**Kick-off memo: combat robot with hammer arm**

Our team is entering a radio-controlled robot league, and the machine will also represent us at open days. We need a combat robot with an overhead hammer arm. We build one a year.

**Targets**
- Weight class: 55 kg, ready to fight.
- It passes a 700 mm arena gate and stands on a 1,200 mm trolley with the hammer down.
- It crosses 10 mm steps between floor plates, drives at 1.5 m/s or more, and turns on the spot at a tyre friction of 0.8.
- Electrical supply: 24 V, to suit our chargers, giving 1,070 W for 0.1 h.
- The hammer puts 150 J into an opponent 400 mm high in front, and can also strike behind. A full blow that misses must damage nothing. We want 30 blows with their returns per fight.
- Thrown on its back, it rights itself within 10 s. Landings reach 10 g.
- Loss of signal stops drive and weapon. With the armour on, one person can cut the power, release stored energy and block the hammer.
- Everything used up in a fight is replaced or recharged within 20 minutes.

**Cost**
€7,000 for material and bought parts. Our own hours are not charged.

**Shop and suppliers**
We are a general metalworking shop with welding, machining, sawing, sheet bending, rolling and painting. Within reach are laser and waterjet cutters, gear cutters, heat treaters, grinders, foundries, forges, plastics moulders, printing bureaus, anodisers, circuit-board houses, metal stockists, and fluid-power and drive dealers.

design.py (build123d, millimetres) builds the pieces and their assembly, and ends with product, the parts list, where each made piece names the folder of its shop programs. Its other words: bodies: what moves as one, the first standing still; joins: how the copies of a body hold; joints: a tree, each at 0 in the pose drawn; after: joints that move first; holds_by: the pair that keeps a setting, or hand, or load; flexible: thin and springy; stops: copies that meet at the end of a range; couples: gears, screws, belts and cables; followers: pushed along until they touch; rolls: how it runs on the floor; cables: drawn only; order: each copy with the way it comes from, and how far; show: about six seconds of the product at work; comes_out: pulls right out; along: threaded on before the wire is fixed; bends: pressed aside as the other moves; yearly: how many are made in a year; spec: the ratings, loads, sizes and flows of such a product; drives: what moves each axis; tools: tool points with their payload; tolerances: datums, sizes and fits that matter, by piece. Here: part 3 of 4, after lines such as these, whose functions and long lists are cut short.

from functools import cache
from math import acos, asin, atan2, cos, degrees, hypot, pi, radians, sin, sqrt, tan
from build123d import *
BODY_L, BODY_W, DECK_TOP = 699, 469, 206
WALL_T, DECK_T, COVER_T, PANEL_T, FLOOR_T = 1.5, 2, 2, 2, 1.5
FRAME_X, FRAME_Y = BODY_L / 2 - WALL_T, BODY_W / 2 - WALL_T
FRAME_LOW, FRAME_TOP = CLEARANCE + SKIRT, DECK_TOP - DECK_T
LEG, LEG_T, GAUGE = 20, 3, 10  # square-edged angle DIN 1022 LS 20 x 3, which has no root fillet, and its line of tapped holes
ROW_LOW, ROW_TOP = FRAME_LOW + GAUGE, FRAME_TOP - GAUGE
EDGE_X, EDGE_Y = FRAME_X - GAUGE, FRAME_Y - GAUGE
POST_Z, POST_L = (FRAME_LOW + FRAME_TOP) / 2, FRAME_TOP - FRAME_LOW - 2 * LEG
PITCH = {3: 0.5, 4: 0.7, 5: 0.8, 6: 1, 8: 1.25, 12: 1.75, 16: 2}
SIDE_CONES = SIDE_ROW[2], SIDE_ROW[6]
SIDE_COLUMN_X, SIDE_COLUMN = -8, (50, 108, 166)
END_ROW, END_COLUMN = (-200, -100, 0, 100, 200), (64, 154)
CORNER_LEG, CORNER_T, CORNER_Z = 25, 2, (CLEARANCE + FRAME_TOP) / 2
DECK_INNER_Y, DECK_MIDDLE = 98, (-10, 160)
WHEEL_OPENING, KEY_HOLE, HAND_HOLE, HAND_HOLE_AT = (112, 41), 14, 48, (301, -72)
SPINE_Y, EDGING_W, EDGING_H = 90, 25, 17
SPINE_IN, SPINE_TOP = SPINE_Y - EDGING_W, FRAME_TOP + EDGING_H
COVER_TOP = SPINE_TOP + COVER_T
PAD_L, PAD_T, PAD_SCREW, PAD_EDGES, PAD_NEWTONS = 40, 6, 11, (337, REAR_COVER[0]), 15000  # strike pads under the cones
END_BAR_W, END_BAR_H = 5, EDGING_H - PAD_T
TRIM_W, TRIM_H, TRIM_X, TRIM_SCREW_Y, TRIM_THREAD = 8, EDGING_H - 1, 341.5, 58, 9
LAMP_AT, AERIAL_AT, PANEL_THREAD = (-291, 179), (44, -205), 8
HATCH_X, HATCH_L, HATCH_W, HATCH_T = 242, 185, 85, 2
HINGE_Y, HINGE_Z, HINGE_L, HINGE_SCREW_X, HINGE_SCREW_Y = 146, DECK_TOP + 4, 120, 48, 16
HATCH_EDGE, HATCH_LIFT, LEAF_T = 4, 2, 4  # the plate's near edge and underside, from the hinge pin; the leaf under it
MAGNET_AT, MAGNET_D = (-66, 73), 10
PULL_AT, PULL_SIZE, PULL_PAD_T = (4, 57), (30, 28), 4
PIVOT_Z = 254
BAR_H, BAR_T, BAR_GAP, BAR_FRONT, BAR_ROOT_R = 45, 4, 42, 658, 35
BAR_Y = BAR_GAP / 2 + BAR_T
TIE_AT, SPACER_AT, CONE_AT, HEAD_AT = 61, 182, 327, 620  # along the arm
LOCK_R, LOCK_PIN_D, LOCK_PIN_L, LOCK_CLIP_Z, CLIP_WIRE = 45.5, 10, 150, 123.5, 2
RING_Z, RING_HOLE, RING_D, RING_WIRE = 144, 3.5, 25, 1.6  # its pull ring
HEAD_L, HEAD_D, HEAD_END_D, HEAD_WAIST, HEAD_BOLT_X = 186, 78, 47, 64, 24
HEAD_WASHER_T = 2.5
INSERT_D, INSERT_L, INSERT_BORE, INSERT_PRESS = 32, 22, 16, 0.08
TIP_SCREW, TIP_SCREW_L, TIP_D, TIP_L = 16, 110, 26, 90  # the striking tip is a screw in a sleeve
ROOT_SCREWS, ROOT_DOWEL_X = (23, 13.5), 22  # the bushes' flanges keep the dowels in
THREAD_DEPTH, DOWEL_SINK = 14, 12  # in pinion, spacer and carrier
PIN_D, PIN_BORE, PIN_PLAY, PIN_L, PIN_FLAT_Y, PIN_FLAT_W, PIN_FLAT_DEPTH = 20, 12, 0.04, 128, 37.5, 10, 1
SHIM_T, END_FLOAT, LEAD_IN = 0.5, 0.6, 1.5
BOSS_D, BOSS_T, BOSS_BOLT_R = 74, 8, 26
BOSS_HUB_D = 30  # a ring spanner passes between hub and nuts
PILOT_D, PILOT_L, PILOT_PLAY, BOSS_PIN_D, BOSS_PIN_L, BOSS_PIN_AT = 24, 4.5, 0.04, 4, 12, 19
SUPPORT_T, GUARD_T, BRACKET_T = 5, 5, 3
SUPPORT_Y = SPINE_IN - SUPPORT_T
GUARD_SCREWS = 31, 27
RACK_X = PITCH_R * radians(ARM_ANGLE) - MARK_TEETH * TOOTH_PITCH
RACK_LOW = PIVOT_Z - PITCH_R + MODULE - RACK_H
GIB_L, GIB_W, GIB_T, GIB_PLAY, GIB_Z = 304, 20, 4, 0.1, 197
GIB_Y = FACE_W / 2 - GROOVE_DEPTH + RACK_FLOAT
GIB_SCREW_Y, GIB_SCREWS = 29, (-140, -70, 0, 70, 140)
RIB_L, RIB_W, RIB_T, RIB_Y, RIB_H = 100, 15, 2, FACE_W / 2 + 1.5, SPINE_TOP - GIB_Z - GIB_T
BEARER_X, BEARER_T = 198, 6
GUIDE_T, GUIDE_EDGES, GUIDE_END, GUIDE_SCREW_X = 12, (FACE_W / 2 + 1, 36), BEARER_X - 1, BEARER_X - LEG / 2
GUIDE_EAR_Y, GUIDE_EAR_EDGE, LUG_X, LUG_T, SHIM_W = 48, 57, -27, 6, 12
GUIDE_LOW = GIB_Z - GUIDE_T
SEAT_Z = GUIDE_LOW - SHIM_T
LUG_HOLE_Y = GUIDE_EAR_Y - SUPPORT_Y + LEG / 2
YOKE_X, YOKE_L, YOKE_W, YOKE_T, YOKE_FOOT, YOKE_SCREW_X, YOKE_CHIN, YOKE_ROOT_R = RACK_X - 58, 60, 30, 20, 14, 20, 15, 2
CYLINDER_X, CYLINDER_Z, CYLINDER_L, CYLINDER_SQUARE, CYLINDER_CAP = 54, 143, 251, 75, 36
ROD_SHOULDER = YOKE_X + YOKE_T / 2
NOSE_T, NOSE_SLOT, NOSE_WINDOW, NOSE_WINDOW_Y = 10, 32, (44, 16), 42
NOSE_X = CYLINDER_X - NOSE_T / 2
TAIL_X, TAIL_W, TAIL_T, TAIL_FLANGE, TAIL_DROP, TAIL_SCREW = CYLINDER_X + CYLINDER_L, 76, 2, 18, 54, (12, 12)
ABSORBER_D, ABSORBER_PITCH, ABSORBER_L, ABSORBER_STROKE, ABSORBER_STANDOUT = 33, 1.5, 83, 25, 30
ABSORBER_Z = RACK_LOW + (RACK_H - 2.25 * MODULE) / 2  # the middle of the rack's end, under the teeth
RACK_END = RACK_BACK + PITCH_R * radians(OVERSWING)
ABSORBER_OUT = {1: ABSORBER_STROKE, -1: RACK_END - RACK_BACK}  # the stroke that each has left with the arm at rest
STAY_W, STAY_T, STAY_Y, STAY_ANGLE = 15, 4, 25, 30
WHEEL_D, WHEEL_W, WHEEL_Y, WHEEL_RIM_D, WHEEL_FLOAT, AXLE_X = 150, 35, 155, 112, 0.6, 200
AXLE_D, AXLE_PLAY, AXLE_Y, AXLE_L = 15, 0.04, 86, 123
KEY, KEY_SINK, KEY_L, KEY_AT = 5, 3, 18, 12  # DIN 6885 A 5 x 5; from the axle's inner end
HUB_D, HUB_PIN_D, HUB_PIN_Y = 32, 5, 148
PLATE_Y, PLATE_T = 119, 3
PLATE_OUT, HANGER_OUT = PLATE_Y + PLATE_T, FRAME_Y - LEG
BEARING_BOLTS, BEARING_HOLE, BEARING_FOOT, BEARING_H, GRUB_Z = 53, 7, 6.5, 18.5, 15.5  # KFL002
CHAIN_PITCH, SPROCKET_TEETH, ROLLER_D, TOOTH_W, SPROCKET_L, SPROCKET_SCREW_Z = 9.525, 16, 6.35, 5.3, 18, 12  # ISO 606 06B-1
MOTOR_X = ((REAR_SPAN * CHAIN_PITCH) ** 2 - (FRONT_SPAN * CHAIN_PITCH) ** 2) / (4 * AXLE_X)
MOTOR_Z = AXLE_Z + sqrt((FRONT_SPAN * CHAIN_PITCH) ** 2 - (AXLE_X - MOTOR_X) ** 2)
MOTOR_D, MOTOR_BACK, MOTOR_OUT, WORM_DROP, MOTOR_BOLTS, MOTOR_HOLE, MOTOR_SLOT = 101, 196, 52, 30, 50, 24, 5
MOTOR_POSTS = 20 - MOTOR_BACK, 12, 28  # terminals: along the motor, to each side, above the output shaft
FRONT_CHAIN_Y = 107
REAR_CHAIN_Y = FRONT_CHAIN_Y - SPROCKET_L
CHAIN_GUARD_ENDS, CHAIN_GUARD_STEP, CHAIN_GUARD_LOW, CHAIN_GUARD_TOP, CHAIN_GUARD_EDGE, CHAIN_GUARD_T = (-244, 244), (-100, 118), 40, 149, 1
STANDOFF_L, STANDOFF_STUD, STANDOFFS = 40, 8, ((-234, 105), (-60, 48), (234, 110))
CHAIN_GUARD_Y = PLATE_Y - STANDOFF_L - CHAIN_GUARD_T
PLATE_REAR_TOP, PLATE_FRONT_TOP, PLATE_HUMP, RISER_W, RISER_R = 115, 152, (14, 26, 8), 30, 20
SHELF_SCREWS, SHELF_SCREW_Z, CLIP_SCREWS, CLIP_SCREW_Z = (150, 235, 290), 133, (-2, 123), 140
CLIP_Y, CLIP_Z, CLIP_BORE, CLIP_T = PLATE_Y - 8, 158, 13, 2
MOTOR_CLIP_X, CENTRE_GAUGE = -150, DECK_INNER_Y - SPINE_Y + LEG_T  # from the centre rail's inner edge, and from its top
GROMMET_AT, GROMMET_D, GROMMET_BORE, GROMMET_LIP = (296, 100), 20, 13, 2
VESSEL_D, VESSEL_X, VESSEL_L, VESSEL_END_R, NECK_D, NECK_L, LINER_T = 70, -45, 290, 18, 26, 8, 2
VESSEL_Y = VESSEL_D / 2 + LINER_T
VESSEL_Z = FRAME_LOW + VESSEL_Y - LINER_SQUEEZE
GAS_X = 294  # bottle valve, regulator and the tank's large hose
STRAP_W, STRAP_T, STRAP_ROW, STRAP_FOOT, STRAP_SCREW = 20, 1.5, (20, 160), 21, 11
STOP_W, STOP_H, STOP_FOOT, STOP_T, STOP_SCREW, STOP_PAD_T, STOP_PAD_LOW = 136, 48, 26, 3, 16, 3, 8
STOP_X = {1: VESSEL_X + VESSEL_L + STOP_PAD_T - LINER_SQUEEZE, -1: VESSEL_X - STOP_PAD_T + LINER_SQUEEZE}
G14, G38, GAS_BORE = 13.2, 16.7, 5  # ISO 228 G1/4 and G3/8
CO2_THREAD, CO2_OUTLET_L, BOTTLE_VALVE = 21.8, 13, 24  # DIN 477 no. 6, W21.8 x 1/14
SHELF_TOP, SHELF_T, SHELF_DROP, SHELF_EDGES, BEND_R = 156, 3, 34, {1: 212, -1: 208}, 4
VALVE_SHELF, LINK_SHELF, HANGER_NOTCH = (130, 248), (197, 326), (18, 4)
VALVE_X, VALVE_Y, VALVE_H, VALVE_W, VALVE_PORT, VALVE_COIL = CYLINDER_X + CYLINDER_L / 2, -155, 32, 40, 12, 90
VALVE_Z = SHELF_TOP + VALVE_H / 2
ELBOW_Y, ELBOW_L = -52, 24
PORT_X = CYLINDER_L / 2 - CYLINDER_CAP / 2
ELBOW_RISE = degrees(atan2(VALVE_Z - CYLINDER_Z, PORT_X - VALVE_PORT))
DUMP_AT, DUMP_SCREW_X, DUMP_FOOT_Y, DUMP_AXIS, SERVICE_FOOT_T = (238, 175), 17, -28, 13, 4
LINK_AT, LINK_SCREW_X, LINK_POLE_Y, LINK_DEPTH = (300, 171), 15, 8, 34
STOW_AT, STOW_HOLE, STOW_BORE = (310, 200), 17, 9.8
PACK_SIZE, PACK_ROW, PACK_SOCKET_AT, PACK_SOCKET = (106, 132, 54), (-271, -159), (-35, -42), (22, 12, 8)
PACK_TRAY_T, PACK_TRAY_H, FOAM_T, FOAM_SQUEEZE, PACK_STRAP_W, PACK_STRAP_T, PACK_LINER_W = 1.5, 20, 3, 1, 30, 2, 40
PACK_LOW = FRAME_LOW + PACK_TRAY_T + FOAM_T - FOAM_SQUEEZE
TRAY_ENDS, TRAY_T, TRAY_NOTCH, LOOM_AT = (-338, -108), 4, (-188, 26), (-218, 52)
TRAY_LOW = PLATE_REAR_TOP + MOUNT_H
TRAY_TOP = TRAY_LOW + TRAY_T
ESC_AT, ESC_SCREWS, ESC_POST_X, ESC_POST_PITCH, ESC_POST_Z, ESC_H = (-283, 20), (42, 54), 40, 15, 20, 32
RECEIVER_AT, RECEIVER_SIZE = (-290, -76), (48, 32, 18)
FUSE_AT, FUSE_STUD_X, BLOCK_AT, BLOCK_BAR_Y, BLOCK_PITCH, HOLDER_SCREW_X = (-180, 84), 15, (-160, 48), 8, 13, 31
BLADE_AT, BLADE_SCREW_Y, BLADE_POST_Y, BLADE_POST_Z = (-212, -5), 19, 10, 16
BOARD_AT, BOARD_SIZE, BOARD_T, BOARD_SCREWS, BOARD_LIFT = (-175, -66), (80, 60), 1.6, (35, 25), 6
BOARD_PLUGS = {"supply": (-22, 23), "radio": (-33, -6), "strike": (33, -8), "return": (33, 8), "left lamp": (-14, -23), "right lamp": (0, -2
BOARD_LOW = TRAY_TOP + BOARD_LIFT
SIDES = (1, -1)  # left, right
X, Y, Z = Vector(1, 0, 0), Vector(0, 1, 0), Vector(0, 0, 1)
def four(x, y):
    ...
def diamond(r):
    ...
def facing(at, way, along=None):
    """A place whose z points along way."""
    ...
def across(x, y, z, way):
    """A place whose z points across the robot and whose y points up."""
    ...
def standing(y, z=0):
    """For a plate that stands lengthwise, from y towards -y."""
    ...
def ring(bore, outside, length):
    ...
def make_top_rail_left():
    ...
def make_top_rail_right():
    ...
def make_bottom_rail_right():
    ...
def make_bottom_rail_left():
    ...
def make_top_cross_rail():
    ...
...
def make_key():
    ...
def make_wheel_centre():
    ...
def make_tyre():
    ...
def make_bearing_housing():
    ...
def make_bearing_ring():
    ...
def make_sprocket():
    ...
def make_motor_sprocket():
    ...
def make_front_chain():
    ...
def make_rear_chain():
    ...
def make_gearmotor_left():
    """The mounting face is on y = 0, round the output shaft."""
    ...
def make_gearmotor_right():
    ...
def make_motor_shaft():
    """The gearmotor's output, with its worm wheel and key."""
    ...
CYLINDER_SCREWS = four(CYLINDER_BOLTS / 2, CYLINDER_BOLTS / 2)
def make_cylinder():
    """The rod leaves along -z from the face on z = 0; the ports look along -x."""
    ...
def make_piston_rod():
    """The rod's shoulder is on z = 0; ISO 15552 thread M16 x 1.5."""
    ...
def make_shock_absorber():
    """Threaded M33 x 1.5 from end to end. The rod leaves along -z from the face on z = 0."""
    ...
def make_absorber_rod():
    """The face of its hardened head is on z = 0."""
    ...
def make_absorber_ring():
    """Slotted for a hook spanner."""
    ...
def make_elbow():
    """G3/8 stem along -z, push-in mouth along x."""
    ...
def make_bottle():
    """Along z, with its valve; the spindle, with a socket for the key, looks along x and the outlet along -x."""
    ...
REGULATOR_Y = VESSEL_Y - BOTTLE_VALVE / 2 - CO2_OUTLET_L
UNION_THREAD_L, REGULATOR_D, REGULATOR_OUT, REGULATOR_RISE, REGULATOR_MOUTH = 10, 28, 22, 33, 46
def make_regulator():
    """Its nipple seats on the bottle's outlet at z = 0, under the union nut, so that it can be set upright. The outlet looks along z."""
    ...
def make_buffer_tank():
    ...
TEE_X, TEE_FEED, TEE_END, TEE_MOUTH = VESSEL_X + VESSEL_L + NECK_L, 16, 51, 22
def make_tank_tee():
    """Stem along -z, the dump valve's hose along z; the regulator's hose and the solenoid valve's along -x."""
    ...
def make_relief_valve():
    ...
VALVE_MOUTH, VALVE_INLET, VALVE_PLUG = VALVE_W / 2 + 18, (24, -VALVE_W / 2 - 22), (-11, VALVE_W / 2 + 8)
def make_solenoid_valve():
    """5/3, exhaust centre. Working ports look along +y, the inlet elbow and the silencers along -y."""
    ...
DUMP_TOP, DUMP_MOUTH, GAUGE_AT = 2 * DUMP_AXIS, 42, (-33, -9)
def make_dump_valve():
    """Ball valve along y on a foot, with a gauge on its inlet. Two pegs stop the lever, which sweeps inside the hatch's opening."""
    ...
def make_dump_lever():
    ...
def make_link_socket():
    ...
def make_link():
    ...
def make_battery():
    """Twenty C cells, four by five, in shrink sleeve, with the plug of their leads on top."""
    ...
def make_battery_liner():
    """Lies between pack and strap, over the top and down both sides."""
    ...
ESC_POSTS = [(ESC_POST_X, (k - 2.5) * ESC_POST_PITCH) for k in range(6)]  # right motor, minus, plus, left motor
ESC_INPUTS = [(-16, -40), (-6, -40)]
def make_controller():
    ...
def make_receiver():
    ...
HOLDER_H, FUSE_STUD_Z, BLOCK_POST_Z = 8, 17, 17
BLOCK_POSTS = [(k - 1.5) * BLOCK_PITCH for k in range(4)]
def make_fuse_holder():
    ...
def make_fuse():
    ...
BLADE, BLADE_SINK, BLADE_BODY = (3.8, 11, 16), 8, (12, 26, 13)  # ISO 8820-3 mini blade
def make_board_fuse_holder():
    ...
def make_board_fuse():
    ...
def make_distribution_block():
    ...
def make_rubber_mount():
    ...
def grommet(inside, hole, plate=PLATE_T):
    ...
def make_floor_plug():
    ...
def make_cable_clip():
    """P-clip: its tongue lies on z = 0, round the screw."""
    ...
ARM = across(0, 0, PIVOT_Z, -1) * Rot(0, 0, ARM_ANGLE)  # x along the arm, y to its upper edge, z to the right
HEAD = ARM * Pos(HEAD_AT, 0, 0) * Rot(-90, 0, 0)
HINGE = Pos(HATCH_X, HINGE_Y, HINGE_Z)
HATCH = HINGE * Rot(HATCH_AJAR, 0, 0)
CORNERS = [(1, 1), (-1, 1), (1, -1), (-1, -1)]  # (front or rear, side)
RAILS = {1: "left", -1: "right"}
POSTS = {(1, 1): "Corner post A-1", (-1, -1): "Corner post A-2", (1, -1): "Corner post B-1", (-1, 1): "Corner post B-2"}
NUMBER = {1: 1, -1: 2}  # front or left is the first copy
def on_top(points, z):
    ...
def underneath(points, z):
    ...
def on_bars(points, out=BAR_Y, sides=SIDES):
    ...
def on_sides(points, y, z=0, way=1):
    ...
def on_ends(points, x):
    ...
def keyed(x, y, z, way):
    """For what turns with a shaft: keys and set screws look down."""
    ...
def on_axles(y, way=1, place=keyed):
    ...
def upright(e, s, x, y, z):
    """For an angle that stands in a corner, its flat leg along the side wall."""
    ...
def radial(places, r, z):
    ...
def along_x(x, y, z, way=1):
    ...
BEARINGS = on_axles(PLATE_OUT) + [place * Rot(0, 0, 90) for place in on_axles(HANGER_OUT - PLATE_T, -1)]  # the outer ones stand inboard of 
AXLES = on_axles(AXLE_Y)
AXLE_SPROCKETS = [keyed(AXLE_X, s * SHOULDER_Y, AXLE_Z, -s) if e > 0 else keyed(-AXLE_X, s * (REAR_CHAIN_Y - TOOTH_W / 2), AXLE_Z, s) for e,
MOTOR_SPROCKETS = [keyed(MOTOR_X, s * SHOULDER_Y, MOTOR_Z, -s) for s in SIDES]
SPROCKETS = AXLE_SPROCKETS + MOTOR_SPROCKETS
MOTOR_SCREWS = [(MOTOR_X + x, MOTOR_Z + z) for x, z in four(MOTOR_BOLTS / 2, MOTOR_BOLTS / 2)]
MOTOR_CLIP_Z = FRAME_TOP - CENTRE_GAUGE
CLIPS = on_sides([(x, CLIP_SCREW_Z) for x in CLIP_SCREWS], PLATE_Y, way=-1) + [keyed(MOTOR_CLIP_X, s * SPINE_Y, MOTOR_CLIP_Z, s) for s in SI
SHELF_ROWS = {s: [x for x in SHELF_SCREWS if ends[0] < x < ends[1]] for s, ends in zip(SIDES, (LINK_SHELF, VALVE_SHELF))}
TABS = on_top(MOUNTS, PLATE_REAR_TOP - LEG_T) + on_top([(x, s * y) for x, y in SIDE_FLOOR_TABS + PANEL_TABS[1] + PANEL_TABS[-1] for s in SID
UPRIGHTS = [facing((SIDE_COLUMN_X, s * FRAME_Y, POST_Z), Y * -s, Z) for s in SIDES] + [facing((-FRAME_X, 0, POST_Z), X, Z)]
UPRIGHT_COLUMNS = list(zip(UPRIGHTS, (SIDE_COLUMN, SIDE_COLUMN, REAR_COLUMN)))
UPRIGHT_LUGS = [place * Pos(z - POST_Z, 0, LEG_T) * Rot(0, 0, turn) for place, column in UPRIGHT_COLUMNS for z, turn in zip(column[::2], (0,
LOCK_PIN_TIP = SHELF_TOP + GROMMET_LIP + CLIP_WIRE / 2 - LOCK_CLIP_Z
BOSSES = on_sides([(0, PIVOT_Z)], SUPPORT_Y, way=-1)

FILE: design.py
GUIDE_LUGS = ([facing((LUG_X, s * (SUPPORT_Y - LEG / 2), SEAT_Z - LUG_T), Z, X * s) for s in SIDES]
              + [facing((e * GUIDE_SCREW_X, s * (GIB_SCREW_Y + LUG_HOLE_Y), SEAT_Z - LUG_T), Z, X * -s) for e, s in CORNERS])
STAYS = [facing((e * (BEARER_X + BEARER_T), s * STAY_Y, ABSORBER_Z), Z * e * s, X * e) * Rot(0, 0, STAY_ANGLE) for e, s in CORNERS]
ABSORBER_RINGS = [along_x(e * x, 0, ABSORBER_Z, e * way) for e in SIDES for x, way in ((BEARER_X, -1), (BEARER_X + BEARER_T, 1))]
ELBOWS = [across(VALVE_X + s * PORT_X, -CYLINDER_SQUARE / 2, CYLINDER_Z, -1) * Rot(0, 0, 90 + s * (90 - ELBOW_RISE)) for s in SIDES]
GUARD_OUT = SPINE_IN + GUARD_T
PANEL_FITTINGS = [(LAMP_AT[0], s * LAMP_AT[1]) for s in SIDES] + [AERIAL_AT]
TAIL_BOLTS = [along_x(TAIL_X + TAIL_T, y, CYLINDER_Z + z) for y, z in CYLINDER_SCREWS if z > 0]


def through_uprights(*rows):
    return [place * facing((column[k] - POST_Z, 0, -WALL_T), -Z) for place, column in UPRIGHT_COLUMNS for k in rows]

SCREWS = {  # by name: the places of the heads' bearing faces, z pointing out
    "Wall screw": on_sides(SIDE_WALL_SCREWS, BODY_W / 2) + on_ends(END_WALL_SCREWS, BODY_L / 2),
    "Upright screw": through_uprights(1) + [along_x(BODY_L / 2, 0, z) for z in END_COLUMN],
    "Lug screw": through_uprights(0, 2),
    "Corner screw": on_sides([(e * EDGE_X, z) for e in SIDES for z in SIDE_COLUMN], BODY_W / 2 + CORNER_T) + on_ends([(s * EDGE_Y, z) for s in SIDES for z in END_COLUMN], BODY_L / 2 + CORNER_T),
    "Deck screw": on_top([(x, s * y) for s in SIDES for x, y in DECK_SCREWS], DECK_TOP),
    "Cover screw": on_top(FRONT_COVER_SCREWS + REAR_COVER_SCREWS, COVER_TOP),
    "Trim screw": underneath([(TRIM_X, s * TRIM_SCREW_Y) for s in SIDES], FRAME_TOP - LEG_T),
    "Floor screw": underneath([(x, s * y) for s in SIDES for x, y in SIDE_FLOOR_SCREWS], FRAME_LOW - FLOOR_T) + underneath(PANEL_SCREWS[1] + PANEL_SCREWS[-1], FRAME_LOW - PANEL_T),
    "Strap screw": underneath(PACK_SCREWS + VESSEL_SCREWS + STOP_SCREWS, FRAME_LOW - PANEL_T),
    "Strap nut": on_top(PACK_SCREWS, FRAME_LOW + PACK_TRAY_T + PACK_STRAP_T) + on_top(VESSEL_SCREWS, FRAME_LOW + STRAP_T) + on_top(STOP_SCREWS, FRAME_LOW + STOP_T),
    "Cone nut": on_sides([(x, ROW_TOP) for x in SIDE_CONES], FRAME_Y - LEG_T, way=-1),
    "Upper guard screw": on_sides([(x, z) for x, z in four(*GUARD_SCREWS) if z > 0], GUARD_OUT, PIVOT_Z),
    "Lower guard screw": on_sides([(x, z) for x, z in four(*GUARD_SCREWS) if z < 0], GUARD_OUT + BRACKET_T, PIVOT_Z),
    "Boss bolt": on_sides(diamond(BOSS_BOLT_R), GUARD_OUT + BRACKET_T, PIVOT_Z),
    "Boss nut": on_sides(diamond(BOSS_BOLT_R), SUPPORT_Y - BOSS_T, PIVOT_Z, -1),
    "Boss pin": on_sides(BOSS_PINS, SPINE_IN - BOSS_PIN_L, PIVOT_Z),
    "Pin set screw": radial(BOSSES, BOSS_HUB_D / 2, SUPPORT_Y - PIN_FLAT_Y),
    "Root screw": on_bars(four(*ROOT_SCREWS)),
    "Arm screw": on_bars(SPACER_SCREWS + CARRIER_SCREWS),
    "Root dowel": on_bars(ROOT_DOWELS, -BAR_Y, sides=[1]),
    "Carrier pin": on_bars(CARRIER_PINS, BAR_GAP / 2 - DOWEL_SINK),
    "Tie bolt": on_bars([(TIE_AT, 0)], sides=[-1]),
    "Head washer": on_bars(HEAD_BOLTS, sides=[-1]),
    "Head bolt": on_bars(HEAD_BOLTS, BAR_Y + HEAD_WASHER_T, sides=[-1]),
    "Arm nut": on_bars([(TIE_AT, 0)] + HEAD_BOLTS, sides=[1]),
    "Tip screw": [HEAD * facing((0, 0, -HEAD_L / 2 - TIP_L), -Z)],
    "Yoke screw": underneath([(YOKE_X + s * YOKE_SCREW_X, 0) for s in SIDES], RACK_LOW - YOKE_FOOT),
    "Gib screw": [Pos(x, s * GIB_SCREW_Y, GIB_Z + GIB_T + (RIB_T if x else 0)) for x in GIB_SCREWS for s in SIDES],
    "Guide screw": on_top(GUIDE_EAR_SCREWS + GUIDE_END_SCREWS, GIB_Z),
    "Nose screw": [along_x(CYLINDER_X - NOSE_T, y, CYLINDER_Z + z, -1) for y, z in CYLINDER_SCREWS],
    "Tail washer": TAIL_BOLTS,
    "Tail screw": [place * Pos(0, 0, WASHER_T) for place in TAIL_BOLTS],
    "Bracket screw": underneath([(TAIL_X + TAIL_SCREW[0], s * TAIL_SCREW[1]) for s in SIDES], SPINE_TOP - PAD_T - TAIL_T),
    "Bearing bolt": [place * facing((s * BEARING_BOLTS / 2, 0, -PLATE_T), -Z) for place in BEARINGS for s in SIDES],
    "Bearing nut": [place * Pos(s * BEARING_BOLTS / 2, 0, BEARING_FOOT) for place in BEARINGS for s in SIDES],
    "Bearing set screw": radial(BEARINGS, (AXLE_D - AXLE_PLAY) / 2 + 4, GRUB_Z),
    "Wheel pin": radial(AXLES, -HUB_D / 2, HUB_PIN_Y - AXLE_Y),
    "Sprocket set screw": radial(SPROCKETS, AXLE_D / 2 + KEY - KEY_SINK + 6, SPROCKET_SCREW_Z),
    "Standoff": on_sides(STANDOFFS, PLATE_Y, way=-1),
    "Chain guard screw": on_sides(STANDOFFS, CHAIN_GUARD_Y, way=-1),
    "Motor screw": on_sides(MOTOR_SCREWS, PLATE_Y, way=-1),
    "Shelf screw": [across(x, s * (PLATE_OUT + SHELF_T), SHELF_SCREW_Z, s) for s, row in SHELF_ROWS.items() for x in row],
    "Clip screw": [place * Pos(0, 0, CLIP_T) for place in CLIPS],
    "Valve screw": on_top(VALVE_FIXING, SHELF_TOP + VALVE_H),
    "Valve nut": underneath(VALVE_FIXING, SHELF_TOP - SHELF_T),
    "Service screw": on_top(DUMP_FIXING + LINK_FIXING, SHELF_TOP + SERVICE_FOOT_T),
    "Service nut": underneath(DUMP_FIXING + LINK_FIXING, SHELF_TOP - SHELF_T),
    "Mount screw": on_top(MOUNTS, TRAY_TOP),
    "Tray screw": on_top(TRAY_FIXING, TRAY_TOP + 3),
    "Tray nut": underneath(TRAY_FIXING, TRAY_LOW),
    "Board screw": on_top(BOARD_FIXING, BOARD_LOW + BOARD_T),
    "Board nut": underneath(BOARD_FIXING, TRAY_LOW),
    "Fuse nut": on_top([(FUSE_AT[0] + s * FUSE_STUD_X, FUSE_AT[1]) for s in SIDES], TRAY_TOP + HOLDER_H + 1),
    "Hinge screw": on_top(HINGE_SCREWS, DECK_TOP + 2),
    "Hinge nut": underneath(HINGE_SCREWS, FRAME_TOP),
    "Hatch screw": [HATCH * Pos(x, y, HATCH_LIFT + HATCH_T) for x, y in [(s * HINGE_SCREW_X, HINGE_SCREW_Y) for s in SIDES] + [MAGNET_AT]],
    "Panel lock washer": underneath(PANEL_FITTINGS, FRAME_TOP),
    "Panel nut": underneath(PANEL_FITTINGS, FRAME_TOP - SERRATED_T),
}


def fitted(name, part):
    return [place * part for place in SCREWS[name]]


def at(places, part):
    return [place * part for place in places]


if __name__ == "__main__":
    cone = make_cone()
    assembly = Compound(children=[
        facing((0, FRAME_Y, FRAME_TOP), -Z) * make_top_rail_left(),  # Top rail left-1
        facing((0, -FRAME_Y, FRAME_TOP), -Z, -X) * make_top_rail_right(),  # Top rail right-1
        facing((0, FRAME_Y, FRAME_LOW), Z, -X) * make_bottom_rail_left(),  # Bottom rail left-1
        facing((0, -FRAME_Y, FRAME_LOW), Z) * make_bottom_rail_right(),  # Bottom rail right-1
        *at([facing((e * FRAME_X, 0, FRAME_TOP), -Z, Y * -e) for e in SIDES], make_top_cross_rail()),  # Top cross rail
        *at([facing((e * FRAME_X, 0, FRAME_LOW), Z, Y * e) for e in SIDES], make_bottom_cross_rail()),  # Bottom cross rail
        *at([upright(e, e, FRAME_X, FRAME_Y, POST_Z) for e in SIDES], make_corner_post_a()),  # Corner post A
        *at([upright(e, -e, FRAME_X, FRAME_Y, POST_Z) for e in SIDES], make_corner_post_b()),  # Corner post B
        facing((FRAME_X, -GAUGE, POST_Z), -X, Z) * make_front_upright(),  # Front upright-1
        *at(UPRIGHT_LUGS[:4], make_side_lug()),  # Side lug
        *at(UPRIGHT_LUGS[4:], make_rear_lug()),  # Rear lug
        *at([Pos(0, SPINE_Y - LEG_T + LEG / 2, FRAME_TOP - LEG_T), facing((0, LEG_T - SPINE_Y - LEG / 2, FRAME_TOP), -Z)], make_centre_rail()),  # Centre rail
        *at([standing(y, FRAME_TOP - (LEG + LEG_T) / 2) for y in (SPINE_Y, LEG_T - SPINE_Y)], make_centre_web()),  # Centre web
        *at([facing((0, s * SPINE_Y, SPINE_TOP), -Z, X * s) for s in SIDES], make_edging()),  # Edging
        *at([facing((DECK_MIDDLE[0] - GAUGE, s * DECK_MIDDLE[1], FRAME_TOP), -Z, Y) for s in SIDES], make_deck_bearer()),  # Deck bearer
        *at([along_x(e * BEARER_X, 0, ABSORBER_Z, e) for e in SIDES], make_guide_bearer()),  # Guide bearer
        *at(STAYS, make_absorber_stay()),  # Absorber stay
        *at([facing((x, 0, FRAME_TOP), Z, Y) for x in (PAD_EDGES[0] - END_BAR_W / 2, END_BAR_W / 2 - FRAME_X)], make_end_bar()),  # End bar
        *at([facing((x, 0, SPINE_TOP - PAD_T), Z, X * e) for x, e in zip(PAD_EDGES, SIDES)], make_strike_pad()),  # Strike pad
        *at([standing(PLATE_OUT), standing(-PLATE_Y)], make_drive_plate()),  # Drive plate
        *at(on_axles(HANGER_OUT, -1, across), make_hanger()),  # Hanger
        *at(TABS, make_tab()),  # Tab
        *at([standing(SPINE_IN, PIVOT_Z), standing(-SUPPORT_Y, PIVOT_Z)], make_pivot_support()),  # Pivot support
        along_x(CYLINDER_X - NOSE_T, 0, CYLINDER_Z) * make_nose_plate(),  # Nose plate-1
        *at(GUIDE_LUGS, make_guide_lug()),  # Guide lug

        standing(BODY_W / 2) * make_side_wall_left(),  # Side wall left-1
        standing(-FRAME_Y) * make_side_wall_right(),  # Side wall right-1
        along_x(FRAME_X, 0, 0) * make_front_wall(),  # Front wall-1
        along_x(-FRAME_X, 0, 0, -1) * make_rear_wall(),  # Rear wall-1
        *at(UPRIGHTS[:2], make_side_upright()),  # Side upright
        UPRIGHTS[2] * make_rear_upright(),  # Rear upright-1
        *at([upright(e, e, BODY_L / 2 + CORNER_T, BODY_W / 2 + CORNER_T, CORNER_Z) for e in SIDES], make_corner_angle_a()),  # Corner angle A
        *at([upright(e, -e, BODY_L / 2 + CORNER_T, BODY_W / 2 + CORNER_T, CORNER_Z) for e in SIDES], make_corner_angle_b()),  # Corner angle B
        Pos(0, 0, FRAME_TOP) * make_deck_left(),  # Deck left-1
        Pos(0, 0, FRAME_TOP) * make_deck_right(),  # Deck right-1
        Pos(0, 0, SPINE_TOP) * make_front_cover(),  # Front cover-1
        Pos(0, 0, SPINE_TOP) * make_rear_cover(),  # Rear cover-1
        facing((TRIM_X, 0, FRAME_TOP), Z, Y) * make_front_trim(),  # Front trim-1
        *at([facing((0, 0, FRAME_LOW), -Z, X * -s) for s in SIDES], make_side_floor()),  # Side floor
        facing((0, 0, FRAME_LOW), -Z) * make_battery_panel(),  # Battery panel-1
        facing((0, 0, FRAME_LOW), -Z) * make_gas_panel(),  # Gas panel-1
        Pos(*HAND_HOLE_AT, FRAME_LOW - PANEL_T) * make_floor_plug(),  # Floor plug-1
        standing(GUARD_OUT, PIVOT_Z) * make_guard_left(),  # Guard left-1
        standing(-SPINE_IN, PIVOT_Z) * make_guard_right(),  # Guard right-1
        *at(on_sides([(0, PIVOT_Z)], GUARD_OUT), make_guard_bracket()),  # Guard bracket
        *at(on_sides([(x, ROW_TOP) for x in SIDE_CONES], BODY_W / 2), cone),  # Side cone
        *at(on_top([(LAMP_AT[0], s * LAMP_AT[1]) for s in SIDES], DECK_TOP), make_lamp()),  # Power lamp
        Pos(*AERIAL_AT, DECK_TOP) * make_aerial_base(),  # Aerial base-1
        Pos(*AERIAL_AT, DECK_TOP) * make_aerial_whip(),  # Aerial whip-1
        Pos(*AERIAL_AT, DECK_TOP) * make_aerial_sleeve(),  # Aerial sleeve-1
        HINGE * make_hinge_fixed(),  # Hinge fixed leaf-1
        HATCH * make_hinge_moving(),  # Hinge moving leaf-1
        HATCH * Pos(0, 0, HATCH_LIFT) * make_hatch(),  # Hatch-1
        HATCH * Pos(*MAGNET_AT, HATCH_LIFT) * make_magnet(),  # Hatch magnet-1
        HATCH * Pos(*PULL_AT, HATCH_LIFT + HATCH_T) * make_pull_pad(),  # Pull pad-1
        HATCH * Pos(*PULL_AT, HATCH_LIFT + HATCH_T + PULL_PAD_T) * make_pull_cap(),  # Pull cap-1
        HATCH * Pos(*PULL_AT, HATCH_LIFT + 2 * HATCH_T + PULL_PAD_T) * make_eye_bolt(),  # Pull eye-1
        HATCH * facing((*PULL_AT, HATCH_LIFT), -Z) * lock_nut(4),  # Pull nut-1

        ARM * make_pinion(),  # Pinion-1
        *at([ARM * Pos(0, 0, -BAR_Y), ARM * Pos(0, 0, BAR_GAP / 2)], make_arm_bar()),  # Arm bar
        *at(on_bars([(0, 0)]), make_pinion_bush()),  # Pinion bush
        ARM * Pos(TIE_AT, 0, 0) * make_root_spacer(),  # Root spacer-1
        ARM * Pos(SPACER_AT, 0, 0) * make_arm_spacer(),  # Arm spacer-1
        ARM * Pos(CONE_AT, 0, 0) * make_cone_carrier(),  # Cone carrier-1
        *at([ARM * facing((CONE_AT, s * BAR_H / 2, 0), Y * s) for s in SIDES], cone),  # Arm cone
        HEAD * make_hammer_head(),  # Hammer head-1
        *at([HEAD * facing((0, 0, s * (HEAD_L / 2 - INSERT_L)), Z * s) for s in SIDES], make_head_insert()),  # Head insert
        HEAD * facing((0, 0, -HEAD_L / 2), -Z) * make_tip_sleeve(),  # Tip sleeve-1
        standing(0, PIVOT_Z) * make_pivot_pin(),  # Pivot pin-1
        *at(BOSSES, make_pivot_boss()),  # Pivot boss

        Pos(RACK_X, 0, RACK_LOW) * make_rack(),  # Rack-1
        Pos(YOKE_X, 0, RACK_LOW) * make_yoke(),  # Yoke-1
        Pos(YOKE_X, 0, RACK_LOW - 8) * dowel(8, 16),  # Yoke dowel-1
        *at([Pos(0, 0, GUIDE_LOW), facing((0, 0, GIB_Z), -Z)], make_rack_guide()),  # Rack guide
        *at(on_top(GUIDE_END_SCREWS + GUIDE_LUG_SCREWS, SEAT_Z), ring(6.2, SHIM_W, SHIM_T)),  # Guide shim
        Pos(NOSE_X, 0, SEAT_Z) * make_nose_shim(),  # Nose shim-1
        *at([facing((0, s * (GIB_Y + GIB_W / 2), GIB_Z), Z, X * s) for s in SIDES], make_gib()),  # Gib
        *at([facing((e * RIB_X, s * RIB_Y, GIB_Z + GIB_T), Z, X * s) for e, s in CORNERS], make_cover_rib()),  # Cover rib
        along_x(CYLINDER_X, 0, CYLINDER_Z) * make_cylinder(),  # Cylinder-1
        along_x(ROD_SHOULDER, 0, CYLINDER_Z) * make_piston_rod(),  # Piston rod-1
        along_x(ROD_SHOULDER - YOKE_T, 0, CYLINDER_Z, -1) * nut(16, 8),  # Rod nut, thread lock-1
        *at(ELBOWS, make_elbow()),  # Cylinder elbow
        facing((TAIL_X, 0, SPINE_TOP - PAD_T), Z, -Y) * make_tail_bracket(),  # Tail bracket-1
        *at([along_x(e * (RACK_END + ABSORBER_STANDOUT), 0, ABSORBER_Z, e) for e in SIDES], make_shock_absorber()),  # Shock absorber
        *at([along_x(e * (RACK_END - ABSORBER_OUT[e]), 0, ABSORBER_Z, e) for e in SIDES], make_absorber_rod()),  # Absorber rod
        *at(ABSORBER_RINGS, make_absorber_ring()),  # Absorber ring, thread lock

        along_x(VESSEL_X, VESSEL_Y, VESSEL_Z) * make_bottle(),  # Gas bottle-1
        across(GAS_X, REGULATOR_Y, VESSEL_Z, -1) * make_regulator(),  # Gas regulator-1
        along_x(VESSEL_X, -VESSEL_Y, VESSEL_Z) * make_buffer_tank(),  # Buffer tank-1
        along_x(TEE_X, -VESSEL_Y, VESSEL_Z) * make_tank_tee(),  # Tank tee-1
        along_x(VESSEL_X - NECK_L, -VESSEL_Y, VESSEL_Z, -1) * make_relief_valve(),  # Relief valve-1
        *at([along_x(x - STRAP_W / 2, s * VESSEL_Y, VESSEL_Z) for s in SIDES for x in STRAP_ROW], ring(VESSEL_D, 2 * VESSEL_Y, STRAP_W)),  # Strap liner
        *at(on_top([(x, 0) for x in STRAP_ROW], FRAME_LOW), make_vessel_strap()),  # Vessel strap
        *at([facing((x, 0, FRAME_LOW), -Z, Y * e) for e, x in STOP_X.items()], make_vessel_stop()),  # Vessel stop
        *at([along_x(x, 0, FRAME_LOW, -e) for e, x in STOP_X.items()], make_stop_pad()),  # Stop pad
        facing((middle(VALVE_SHELF), -PLATE_OUT, SHELF_TOP), Z, -X) * make_valve_shelf(),  # Valve shelf-1
        Pos(VALVE_X, VALVE_Y, SHELF_TOP) * make_solenoid_valve(),  # Solenoid valve-1
        Pos(middle(LINK_SHELF), PLATE_OUT, SHELF_TOP) * make_link_shelf(),  # Link shelf-1
        Pos(*DUMP_AT, SHELF_TOP) * make_dump_valve(),  # Dump valve-1
        Pos(*DUMP_AT, SHELF_TOP) * make_dump_lever(),  # Dump lever-1
        Pos(*LINK_AT, SHELF_TOP) * make_link_socket(),  # Link socket-1
        Pos(*LINK_AT, SHELF_TOP) * make_link(),  # Power link-1
        Pos(*STOW_AT, SHELF_TOP - SHELF_T) * grommet(STOW_BORE, STOW_HOLE),  # Pin grommet-1
        Pos(*STOW_AT, LOCK_PIN_TIP) * make_lock_pin(),  # Lock pin-1
        facing((*STOW_AT, LOCK_PIN_TIP + LOCK_CLIP_Z), Z, -X) * make_lock_clip(),  # Lock clip-1
        across(*STOW_AT, LOCK_PIN_TIP + RING_Z + (RING_D - RING_WIRE) / 2 - 0.5, 1) * make_lock_ring(),  # Lock ring-1

        Pos(MOTOR_X, PLATE_OUT, MOTOR_Z) * make_gearmotor_left(),  # Gearmotor left-1
        Pos(MOTOR_X, -PLATE_OUT, MOTOR_Z) * make_gearmotor_right(),  # Gearmotor right-1
        keyed(MOTOR_X, PLATE_OUT, MOTOR_Z, -1) * make_motor_shaft(),  # Motor shaft left-1
        keyed(MOTOR_X, -PLATE_OUT, MOTOR_Z, 1) * make_motor_shaft(),  # Motor shaft right-1
        *at(AXLES, make_axle()),  # Axle
        *at([place * Pos(0, 0, KEY_AT) for place in AXLES], make_key()),  # Key
        *at(on_axles(WHEEL_Y), make_wheel_centre()),  # Wheel
        *at(on_axles(WHEEL_Y), make_tyre()),  # Tyre
        *at(BEARINGS, make_bearing_housing()),  # Bearing housing
        *at(BEARINGS, make_bearing_ring()),  # Bearing ring
        *at(AXLE_SPROCKETS, make_sprocket()),  # Sprocket
        *at(MOTOR_SPROCKETS, make_motor_sprocket()),  # Motor sprocket
        *at([across(MOTOR_X, s * FRONT_CHAIN_Y, MOTOR_Z, -1) for s in SIDES], make_front_chain()),  # Front chain
        *at([across(MOTOR_X, s * REAR_CHAIN_Y, MOTOR_Z, -1) for s in SIDES], make_rear_chain()),  # Rear chain
        Pos(0, CHAIN_GUARD_Y, CHAIN_GUARD_TOP) * make_chain_guard_left(),  # Chain guard left-1
        Pos(0, -CHAIN_GUARD_Y, CHAIN_GUARD_TOP) * make_chain_guard_right(),  # Chain guard right-1

        *at(on_top([(x, 0) for x in PACK_ROW], FRAME_LOW), make_battery_tray()),  # Battery tray
        *at(on_top([(x, 0) for x in PACK_ROW], FRAME_LOW + PACK_TRAY_T), make_battery_pad()),  # Battery pad
        *at(on_top([(x, 0) for x in PACK_ROW], PACK_LOW), make_battery()),  # Battery
        *at(on_top([(x, 0) for x in PACK_ROW], PACK_LOW), make_battery_liner()),  # Battery liner
        *at(on_top([(x, 0) for x in PACK_ROW], FRAME_LOW + PACK_TRAY_T), make_battery_strap()),  # Battery strap
        *at(on_top(MOUNTS, PLATE_REAR_TOP), make_rubber_mount()),  # Rubber mount
        Pos(0, 0, TRAY_LOW) * make_electronics_tray(),  # Electronics tray-1
        Pos(*ESC_AT, TRAY_TOP) * make_controller(),  # Motor controller-1
        Pos(*RECEIVER_AT, TRAY_TOP) * make_receiver(),  # Receiver-1
        Pos(*FUSE_AT, TRAY_TOP) * make_fuse_holder(),  # Fuse holder-1
        Pos(*FUSE_AT, TRAY_TOP + HOLDER_H) * make_fuse(),  # Fuse-1
        Pos(*BLADE_AT, TRAY_TOP) * make_board_fuse_holder(),  # Board fuse holder-1
        Pos(*BLADE_AT, TRAY_TOP + BLADE_BODY[2] - BLADE_SINK) * make_board_fuse(),  # Board fuse-1
        Pos(*BLOCK_AT, TRAY_TOP) * make_distribution_block(),  # Distribution block-1
        Pos(*BOARD_AT, BOARD_LOW) * make_valve_board(),  # Valve board-1
        *at(on_top(BOARD_FIXING, TRAY_TOP), ring(3.2, 6, BOARD_LIFT)),  # Board spacer
        *at(CLIPS, make_cable_clip()),  # Cable clip
        *at([across(GROMMET_AT[0], PLATE_Y, GROMMET_AT[1], 1), across(GAS_X, -PLATE_Y, VESSEL_Z, -1)], grommet(GROMMET_BORE, GROMMET_D)),  # Grommet
        Pos(*LOOM_AT, TRAY_LOW) * grommet(GROMMET_BORE, GROMMET_D, TRAY_T),  # Loom grommet-1

        *fitted("Wall screw", button_screw(6, 8)),  # Wall screw, thread lock
        *fitted("Upright screw", button_screw(6, 8)),  # Upright screw, thread lock
        *fitted("Lug screw", button_screw(6, 10)),  # Lug screw, thread lock
        *fitted("Corner screw", button_screw(6, 8)),  # Corner screw, thread lock
        *fitted("Deck screw", pan_screw(6, 8)),  # Deck screw, thread lock
        *fitted("Cover screw", pan_screw(6, 8)),  # Cover screw, thread lock
        *fitted("Trim screw", pan_screw(3, 10)),  # Trim screw, thread lock
        *fitted("Floor screw", button_screw(6, 8)),  # Floor screw, thread lock
        *fitted("Strap screw", button_screw(6, 16)),  # Strap screw
        *fitted("Strap nut", lock_nut(6)),  # Strap nut
        *fitted("Cone nut", lock_nut(8)),  # Cone nut
        *fitted("Upper guard screw", button_screw(5, 10)),  # Upper guard screw, thread lock
        *fitted("Lower guard screw", button_screw(5, 14)),  # Lower guard screw, thread lock
        *fitted("Boss bolt", hex_bolt(8, 35)),  # Boss bolt
        *fitted("Boss nut", lock_nut(8)),  # Boss nut
        *fitted("Boss pin", spring_pin(BOSS_PIN_D, BOSS_PIN_L)),  # Boss pin
        *fitted("Pin set screw", set_screw(6, 6)),  # Pin set screw, thread lock
        *fitted("Root screw", button_screw(6, 16)),  # Root screw, thread lock
        *fitted("Arm screw", button_screw(6, 16)),  # Arm screw, thread lock
        *fitted("Root dowel", dowel(8, 2 * BAR_Y)),  # Root dowel
        *fitted("Carrier pin", spring_pin(6, 16)),  # Carrier pin
        *fitted("Tie bolt", cap_screw(12, 65)),  # Tie bolt
        *fitted("Head washer", ring(13, 24, HEAD_WASHER_T)),  # Head washer
        *fitted("Head bolt", hex_bolt(12, 70)),  # Head bolt
        *fitted("Arm nut", lock_nut(12)),  # Arm nut
        *fitted("Tip screw", cap_screw(TIP_SCREW, TIP_SCREW_L)),  # Tip screw, thread lock
        *fitted("Yoke screw", cap_screw(8, 25)),  # Yoke screw, thread lock
        *fitted("Gib screw", cap_screw(6, 16)),  # Gib screw, thread lock
        *fitted("Guide screw", cap_screw(6, 20)),  # Guide screw, thread lock
        *fitted("Nose screw", cap_screw(8, 25)),  # Nose screw, thread lock
        *fitted("Tail washer", ring(8.4, 16, WASHER_T)),  # Tail washer
        *fitted("Tail screw", cap_screw(8, 16)),  # Tail screw, thread lock
        *fitted("Bracket screw", button_screw(6, 6)),  # Bracket screw, thread lock
        *fitted("Bearing bolt", cup_square_bolt(20)),  # Bearing bolt
        *fitted("Bearing nut", lock_nut(6)),  # Bearing nut
        *fitted("Bearing set screw", set_screw(4, 4)),  # Bearing set screw, thread lock
        *fitted("Wheel pin", spring_pin(HUB_PIN_D, HUB_D)),  # Wheel pin
        *fitted("Sprocket set screw", set_screw(5, 6)),  # Sprocket set screw, thread lock
        *fitted("Standoff", make_standoff()),  # Standoff, thread lock
        *fitted("Chain guard screw", button_screw(6, 8)),  # Chain guard screw, thread lock
        *fitted("Motor screw", hex_bolt(6, 12)),  # Motor screw, thread lock
        *fitted("Shelf screw", pan_screw(6, 8)),  # Shelf screw, thread lock
        *fitted("Clip screw", pan_screw(6, 8)),  # Clip screw, thread lock
        *fitted("Valve screw", cap_screw(4, 40)),  # Valve screw
        *fitted("Valve nut", lock_nut(4)),  # Valve nut
        *fitted("Service screw", pan_screw(4, 14)),  # Service screw
        *fitted("Service nut", lock_nut(4)),  # Service nut
        *fitted("Mount screw", button_screw(6, 10)),  # Mount screw, nylon patch
        *fitted("Tray screw", pan_screw(4, 14)),  # Tray screw
        *fitted("Tray nut", lock_nut(4)),  # Tray nut
        *fitted("Board screw", pan_screw(3, 16)),  # Board screw
        *fitted("Board nut", lock_nut(3)),  # Board nut
        *fitted("Fuse nut", lock_nut(5)),  # Fuse nut
        *fitted("Hinge screw", pan_screw(4, 12)),  # Hinge screw
        *fitted("Hinge nut", lock_nut(4)),  # Hinge nut
        *fitted("Hatch screw", pan_screw(4, 6)),  # Hatch screw, thread lock
        *fitted("Panel lock washer", ring(8.4, 15, SERRATED_T)),  # Panel lock washer
        *fitted("Panel nut", nut(8, 4)),  # Panel nut
    ])


# ================================================================ the product
BLUE, STEEL, ALUMINIUM, BENDING_ALUMINIUM, BRONZE = "#0b8aa6 paint", "mild steel S235", "aluminium 6061-T6", "aluminium 5052-H32", "phosphor bronze"
FRAME_PIECES = ["Top rail left", "Top rail right", "Bottom rail left", "Bottom rail right", "Top cross rail", "Bottom cross rail", "Corner post A", "Corner post B",
                "Edging", "Deck bearer", "End bar", "Tab", "Front upright", "Side lug", "Rear lug"]
LOADED_PIECES = ["Centre rail", "Centre web", "Strike pad", "Drive plate", "Hanger", "Pivot support", "Nose plate", "Guide lug", "Guide bearer", "Absorber stay"]
LOCKS = {  # the cones' and rubber mounts' studs take thread lock too; it is kept off the polycarbonate
    **{f"{name} screw": ", thread lock" for name in ("Wall", "Upright", "Lug", "Corner", "Deck", "Cover", "Trim", "Floor", "Upper guard", "Lower guard", "Pin set", "Root", "Arm", "Tip", "Yoke", "Gib", "Guide",
                                                     "Chain guard", "Nose", "Bracket", "Tail", "Bearing set", "Sprocket set", "Motor", "Shelf", "Clip", "Hatch")},
    "Rod nut": ", thread lock", "Standoff": ", thread lock", "Absorber ring": ", thread lock", "Mount screw": ", nylon patch"}


def made(material, finish, *names):
    return {name: {"folder": name.lower().replace(" ", "_"), "material": material, "finish": finish} for name in names}


def title(name):
    return name + LOCKS.get(name, "")


def standard(designation, *names):
    return {title(name): {"bought": designation, "finish": "steel" if "2338" in designation else "zinc steel"} for name in names}


def unit(designation, finish, material, grams, *threads):
    return {"bought": designation, "finish": finish, "material": material, "grams": grams, **({"threads": list(threads)} if threads else {})}


def thread(male, d, start, end, pitch=None):
    return {"male": male, "d": d, "pitch": pitch or {G14: 1.337, G38: 1.337, CO2_THREAD: 1.814, **PITCH}[d], "from": list(start), "to": list(end)}


def stem(d):
    return thread(True, d, (0, 0, 0), (0, 0, -9))


def copies(name, *numbers):
    return [f"{title(name)}-{k}" for k in numbers or range(1, len(SCREWS[name]) + 1)]


def first(name, count):
    return copies(name, *range(1, count + 1))


def put(names, way, travel):
    return {"put": [names] if isinstance(names, str) else names, "from": list(way), "travel": travel}


def led(names, *moves):
    return {"put": [names] if isinstance(names, str) else names, "path": [list(move) for move in moves]}


def driven(name, travel=20, *numbers):
    """Screws or nuts, each along its own axis: one step for each direction."""
    ways = {}
    for k in numbers or range(1, len(SCREWS[name]) + 1):
        ways.setdefault(tuple(round(v, 6) + 0.0 for v in SCREWS[name][k - 1].z_axis.direction), []).extend(copies(name, k))
    return [put(names, way, travel) for way, names in ways.items()]


def each_side(names, travel, way=1):
    """The first half of the copies comes from the left, the second from the right."""
    half = len(names) // 2
    return [put(names[:half], Y * way, travel), put(names[half:], Y * -way, travel)]


def from_below(name, travel, count):
    """Up between the drive plates, then outward along their axes; the first half of the copies is on the left."""
    return [led(copies(name, *range(k * count + 1, (k + 1) * count + 1)), Y * -s * travel, Z * -FRAME_TOP) for k, s in enumerate(SIDES)]


def cable(d, finish, *corners):
    """Runs straight between its corners, and round each on 3.3 diameters."""
    corners = [Vector(c) for c in corners]
    ways = [(b - a).normalized() for a, b in zip(corners, corners[1:])]
    points = [(corners[0], ways[0])]
    for corner, a, b in zip(corners[1:], ways, ways[1:]):
        half, r = radians(a.get_angle(b)) / 2, 3.3 * d
        points += [(corner - a * r * tan(half), a), (corner + (b - a).normalized() * r * (1 / cos(half) - 1), (a + b).normalized()), (corner + b * r * tan(half), b)]
    points.append((corners[-1], ways[-1]))
    return {"d": d, "finish": finish, "through": [["frame", [round(v, 2) for v in p], [round(v, 4) for v in way]] for p, way in points]}


def arch(d, finish, a, b, z, *between):
    """Rises from terminal a to height z, and comes down on terminal b."""
    return cable(d, finish, a, (*a[:2], z), *between, (*b[:2], z), b)


RED, BLACK, GREY, HOSE = "red plastic", "black plastic", "grey plastic", "blue plastic"
LOOM_Z, LOW_LOOM_Z, SIGNAL_Z, UNDER_TRAY_Z, PAIR = 177, 171, 161, 104, 2.7
esc = [(ESC_AT[0] + x, ESC_AT[1] + y, TRAY_TOP + ESC_POST_Z) for x, y in ESC_POSTS]
plus, minus = [[(BLOCK_AT[0] + x, BLOCK_AT[1] + s * BLOCK_BAR_Y, TRAY_TOP + BLOCK_POST_Z) for x in BLOCK_POSTS] for s in SIDES]
blade_in, blade_out = [(BLADE_AT[0], BLADE_AT[1] + s * BLADE_POST_Y, TRAY_TOP + BLADE_POST_Z) for s in SIDES]
fuse_out, fuse_in = [(FUSE_AT[0] + s * FUSE_STUD_X, FUSE_AT[1], TRAY_TOP + FUSE_STUD_Z) for s in SIDES]
plug = {name: (BOARD_AT[0] + x, BOARD_AT[1] + y, BOARD_LOW + BOARD_T) for name, (x, y) in BOARD_PLUGS.items()}
radio = [(RECEIVER_AT[0] + x, RECEIVER_AT[1] + 8, TRAY_TOP + RECEIVER_SIZE[2]) for x in (-9, 1, 11)]
LINK_UNDER, LEAD_LOOPS = SHELF_TOP - LINK_DEPTH, {1: (-130, 58), -1: (-320, 58)}


def battery_lead(finish, e, s, terminal):
    """Its loop under the tray lets the panel down by 130 mm, which brings the plug 60 mm out of the hull."""
    post, z = (PACK_ROW[e > 0] + PACK_SOCKET_AT[0] + 5 * s, PACK_SOCKET_AT[1], PACK_LOW + PACK_SIZE[2] + PACK_SOCKET[2]), UNDER_TRAY_Z + PAIR * s
    rise = LOOM_AT[0] + PAIR * e, LOOM_AT[1] + PAIR * s
    return cable(5, finish, post, (*post[:2], z), (*LEAD_LOOPS[e], z), (*rise, z), (*rise, LOOM_Z), (*terminal[:2], LOOM_Z), terminal)


def link_lead(terminal, s):
    pole, z, low, turn = (LINK_AT[0], LINK_AT[1] + s * LINK_POLE_Y), CLIP_Z + PAIR * s, GROMMET_AT[1] - 2 * s, GROMMET_AT[0] + 2 * s
    return cable(5, RED, terminal, (*terminal[:2], LOW_LOOM_Z), (-110, 78 + 4 * s, LOW_LOOM_Z), (-50, CLIP_Y, z), (CLIP_SCREWS[1] + 30, CLIP_Y, z), (turn, CLIP_Y - 14, z),
                 (turn, CLIP_Y - 14, low), (turn, pole[1], low), (*pole, LINK_UNDER))


def motor_lead(finish, terminal, side, s):
    post = MOTOR_X + MOTOR_POSTS[0], side * (PLATE_OUT + MOTOR_OUT + s * MOTOR_POSTS[1]), MOTOR_Z + MOTOR_POSTS[2]
    y, z = side * (SPINE_Y + PLATE_Y - CLIP_Y), MOTOR_CLIP_Z - CLIP_Z + CLIP_SCREW_Z + PAIR * s
    return arch(5, finish, terminal, post, z, (MOTOR_CLIP_X - 75, y, z), (MOTOR_CLIP_X + 22, y, z))


def coil_lead(name, s):
    z, end = CLIP_Z - 2.2 * s, (VALVE_X + s * VALVE_COIL + VALVE_PLUG[0], VALVE_Y + VALVE_PLUG[1], VALVE_Z)
    return cable(4, GREY, plug[name], (*plug[name][:2], LOW_LOOM_Z), (-60, -CLIP_Y, z), (end[0] - 38, -CLIP_Y, z), (end[0] - 14, *end[1:]), end)


def lamp_lead(name, side):
    foot = LAMP_AT[0], side * LAMP_AT[1]
    between = [(-262, -62, SIGNAL_Z + 5), (-266, -38, LOW_LOOM_Z)] if side > 0 else [(-258, -125, SIGNAL_Z + 5)]
    return cable(3, GREY, plug[name], (*plug[name][:2], SIGNAL_Z + 5), *between, (*foot, LOW_LOOM_Z), (*foot, DECK_TOP - 18))


def cylinder_hose(elbow, s):
    port = VALVE_X + s * VALVE_PORT
    return cable(10, HOSE, (port, VALVE_Y + VALVE_MOUTH, VALVE_Z), (port, ELBOW_Y, VALVE_Z), (elbow * Pos(ELBOW_L, 0, -ELBOW_Y - CYLINDER_SQUARE / 2)).position)


# Rails:
#   24 V, 80 A: both packs in parallel -> fuse -> removable link -> distribution block (5 mm silicone leads, 6 mm2). Pulling the link cuts everything.
#   24 V, 3 A: distribution block -> blade fuse -> valve board (2 mm leads, 0.5 mm2).
#   5 V, 0.5 A: switching regulator on the valve board -> receiver, through the radio lead.
# Loads:
#   left and right gearmotor, 22 A rated: the two 50 A channels of the motor controller, two leads each, limited to 35 A (24 N m) and cut when hot.
#     A turn on the spot takes 13 N m a side at a friction of 0.8 and 18 at 1.12, and the tyres slip before a motor stalls.
#   motor controller inputs: receiver channels 1 and 2, three-core leads
#   strike and return coils, 24 V 0.2 A: low-side switches on the valve board, timed from receiver channel 3, two-core leads; both drop when the signal fails
#   power lamps, 24 V 10 mA: valve board, two-core leads
# Gas: bottle with its isolating valve -> regulator -> tee and buffer tank with relief valve -> 5/3 valve -> cylinder; tee -> gauge and dump valve -> open air.
#   On a miss the rack runs into a shock absorber, and the cone takes what is left. Both stop the arm before the piston meets a cap.
#   The dump valve's hose lies in a loop that lets the gas panel down by 130 mm.
FEED_Y, FRONT_BAY_X, DUMP_Z = -VESSEL_Y - TEE_MOUTH - 21, 321, SHELF_TOP + DUMP_AXIS
CABLES = [
    *[battery_lead(RED, e, 1, fuse_in) for e in SIDES],
    *[battery_lead(BLACK, e, -1, post) for e, post in zip(SIDES, minus[2:])],
    link_lead(fuse_out, 1), link_lead(plus[2], -1),
    arch(5, RED, plus[1], esc[3], LOW_LOOM_Z), arch(5, BLACK, minus[1], esc[2], LOW_LOOM_Z),
    motor_lead(RED, esc[4], 1, -1), motor_lead(BLACK, esc[5], 1, 1), motor_lead(RED, esc[1], -1, -1), motor_lead(BLACK, esc[0], -1, 1),
    arch(2, RED, plus[0], blade_in, SIGNAL_Z),
    *[arch(2, finish, post, (plug["supply"][0] + s * 1.25, *plug["supply"][1:]), SIGNAL_Z) for finish, post, s in ((RED, blade_out, -1), (BLACK, minus[0], 1))],
    *[arch(2.5, GREY, socket_at, (ESC_AT[0] + x, ESC_AT[1] + y, TRAY_TOP + ESC_H), LOOM_Z + 3) for socket_at, (x, y) in zip(radio, ESC_INPUTS)],
    arch(2.5, GREY, radio[2], plug["radio"], SIGNAL_Z),
    coil_lead("strike", 1), coil_lead("return", -1), lamp_lead("left lamp", 1), lamp_lead("right lamp", -1),
    cable(1.5, "white plastic", (RECEIVER_AT[0] + RECEIVER_SIZE[0] / 2, RECEIVER_AT[1] - 10, TRAY_TOP + 9), (-245, RECEIVER_AT[1] - 10, TRAY_TOP + 9), (-215, -CLIP_Y - 4, CLIP_Z),
          (22, -CLIP_Y - 4, CLIP_Z), (*AERIAL_AT, 168), (*AERIAL_AT, DECK_TOP - 14)),
    cable(6, HOSE, *[(GAS_X, y, VESSEL_Z + REGULATOR_RISE) for y in (REGULATOR_Y - REGULATOR_MOUTH, FEED_Y)], *[(TEE_X + TEE_FEED, y, VESSEL_Z) for y in (FEED_Y, -VESSEL_Y - TEE_MOUTH)]),
    cable(6, HOSE, (TEE_X + TEE_END, -VESSEL_Y, VESSEL_Z), (TEE_X + TEE_END + 20.5, -VESSEL_Y, VESSEL_Z), *[(FRONT_BAY_X, y, z) for y, z in ((105, VESSEL_Z), (105, 100), (-20, 100), (-20, 145), (70, DUMP_Z))],
          (DUMP_AT[0], 70, DUMP_Z), (DUMP_AT[0], DUMP_AT[1] - DUMP_MOUTH, DUMP_Z)),
    cable(12, HOSE, (GAS_X, -VESSEL_Y - TEE_MOUTH, VESSEL_Z), *[(GAS_X, VALVE_Y + VALVE_INLET[1], z) for z in (VESSEL_Z, VALVE_Z)], (VALVE_X + VALVE_INLET[0], VALVE_Y + VALVE_INLET[1], VALVE_Z)),
    *[cylinder_hose(elbow, s) for elbow, s in zip(ELBOWS, SIDES)],
]

ARM_UP, HATCH_UP = ARM.y_axis.direction, HATCH.z_axis.direction
WELDS = [  # MAG fillets and butts, dressed flush under the armour
    *[(f"{level} rail {RAILS[s]}-1", f"{level} cross rail-{NUMBER[e]}") for level in ("Bottom", "Top") for e, s in CORNERS],
    *[(POSTS[e, s], rail) for e, s in CORNERS for level in ("Bottom", "Top") for rail in (f"{level} rail {RAILS[s]}-1", f"{level} cross rail-{NUMBER[e]}")],
    *[(f"Hanger-{k}", f"{level} rail {RAILS[s]}-1") for k, (e, s) in enumerate(CORNERS, 1) for level in ("Bottom", "Top")],
    *[(f"Tab-{k}", f"Drive plate-{2 - k % 2}") for k in range(1, len(TABS) + 1)],
    *[pair for k, (e, s) in enumerate(CORNERS, 1) for bearer in [f"Guide bearer-{NUMBER[e]}"] for pair in (
        (f"Guide lug-{k + 2}", bearer), (f"Absorber stay-{k}", bearer), (f"Absorber stay-{k}", f"Centre web-{NUMBER[s]}"))],
    *[("Front upright-1", f"{level} cross rail-1") for level in ("Bottom", "Top")],
    *zip(first("Side lug", 4) + first("Rear lug", 2), [f"{level} rail {side}-1" for side in RAILS.values() for level in ("Bottom", "Top")] + ["Bottom cross rail-2", "Top cross rail-2"]),
    *[pair for s, k in NUMBER.items() for centre in [f"Centre rail-{k}"] for pair in (
        (f"Centre web-{k}", centre),
        (f"Deck bearer-{k}", centre), (f"Deck bearer-{k}", f"Top rail {RAILS[s]}-1"), (f"Deck bearer-{k}", f"Drive plate-{k}"), (f"Edging-{k}", centre),
        (f"Pivot support-{k}", f"Edging-{k}"), (f"Pivot support-{k}", "Nose plate-1"), (f"Pivot support-{k}", f"Guide lug-{k}"),
        (f"End bar-{k}", f"Top cross rail-{k}"), (f"End bar-{k}", f"Strike pad-{k}"),
        *[pair for e in (1, 2) for pair in ((f"Drive plate-{k}", f"Bottom cross rail-{e}"), (centre, f"Top cross rail-{e}"), (f"Centre web-{k}", f"Guide bearer-{e}"), (f"Edging-{k}", f"Strike pad-{e}"))])],
]


ORDER = [
    put(["Bottom rail left-1", "Bottom rail right-1"], Z, 30), put(first("Bottom cross rail", 2), Z, 30),
    put([*POSTS.values(), "Front upright-1", *first("Drive plate", 2), *first("Hanger", 4)], Z, 60),
    put(first("Tab", 4), Z, 25), put(copies("Tab", *range(5, len(TABS) + 1)), -Z, 25),
    put(["Top rail left-1", "Top rail right-1"], Z, 30), put(first("Top cross rail", 2), Z, 30), *each_side(first("Side lug", 4), 25, -1), put(first("Rear lug", 2), X, 25),
    *[step for k in (1, 2) for step in ({"group": f"centre {k}", "steps": [put(f"Centre rail-{k}", Z, 10), put(f"Centre web-{k}", -Z, 20)]}, put(f"@centre {k}", Z, 30))], put(first("Deck bearer", 2) + first("Guide bearer", 2) + first("End bar", 2), Z, 50),
    put(first("Absorber stay", 4) + copies("Guide lug", 3, 4, 5, 6), Z, 50),
    put(first("Edging", 2), Z, 30), put(first("Pivot support", 2) + first("Strike pad", 2), Z, 130), put("Nose plate-1", X, 30), *each_side(first("Guide lug", 2), 20, -1),

    put("Front trim-1", X, 20), led(copies("Trim screw"), Z * -35, X * 30),
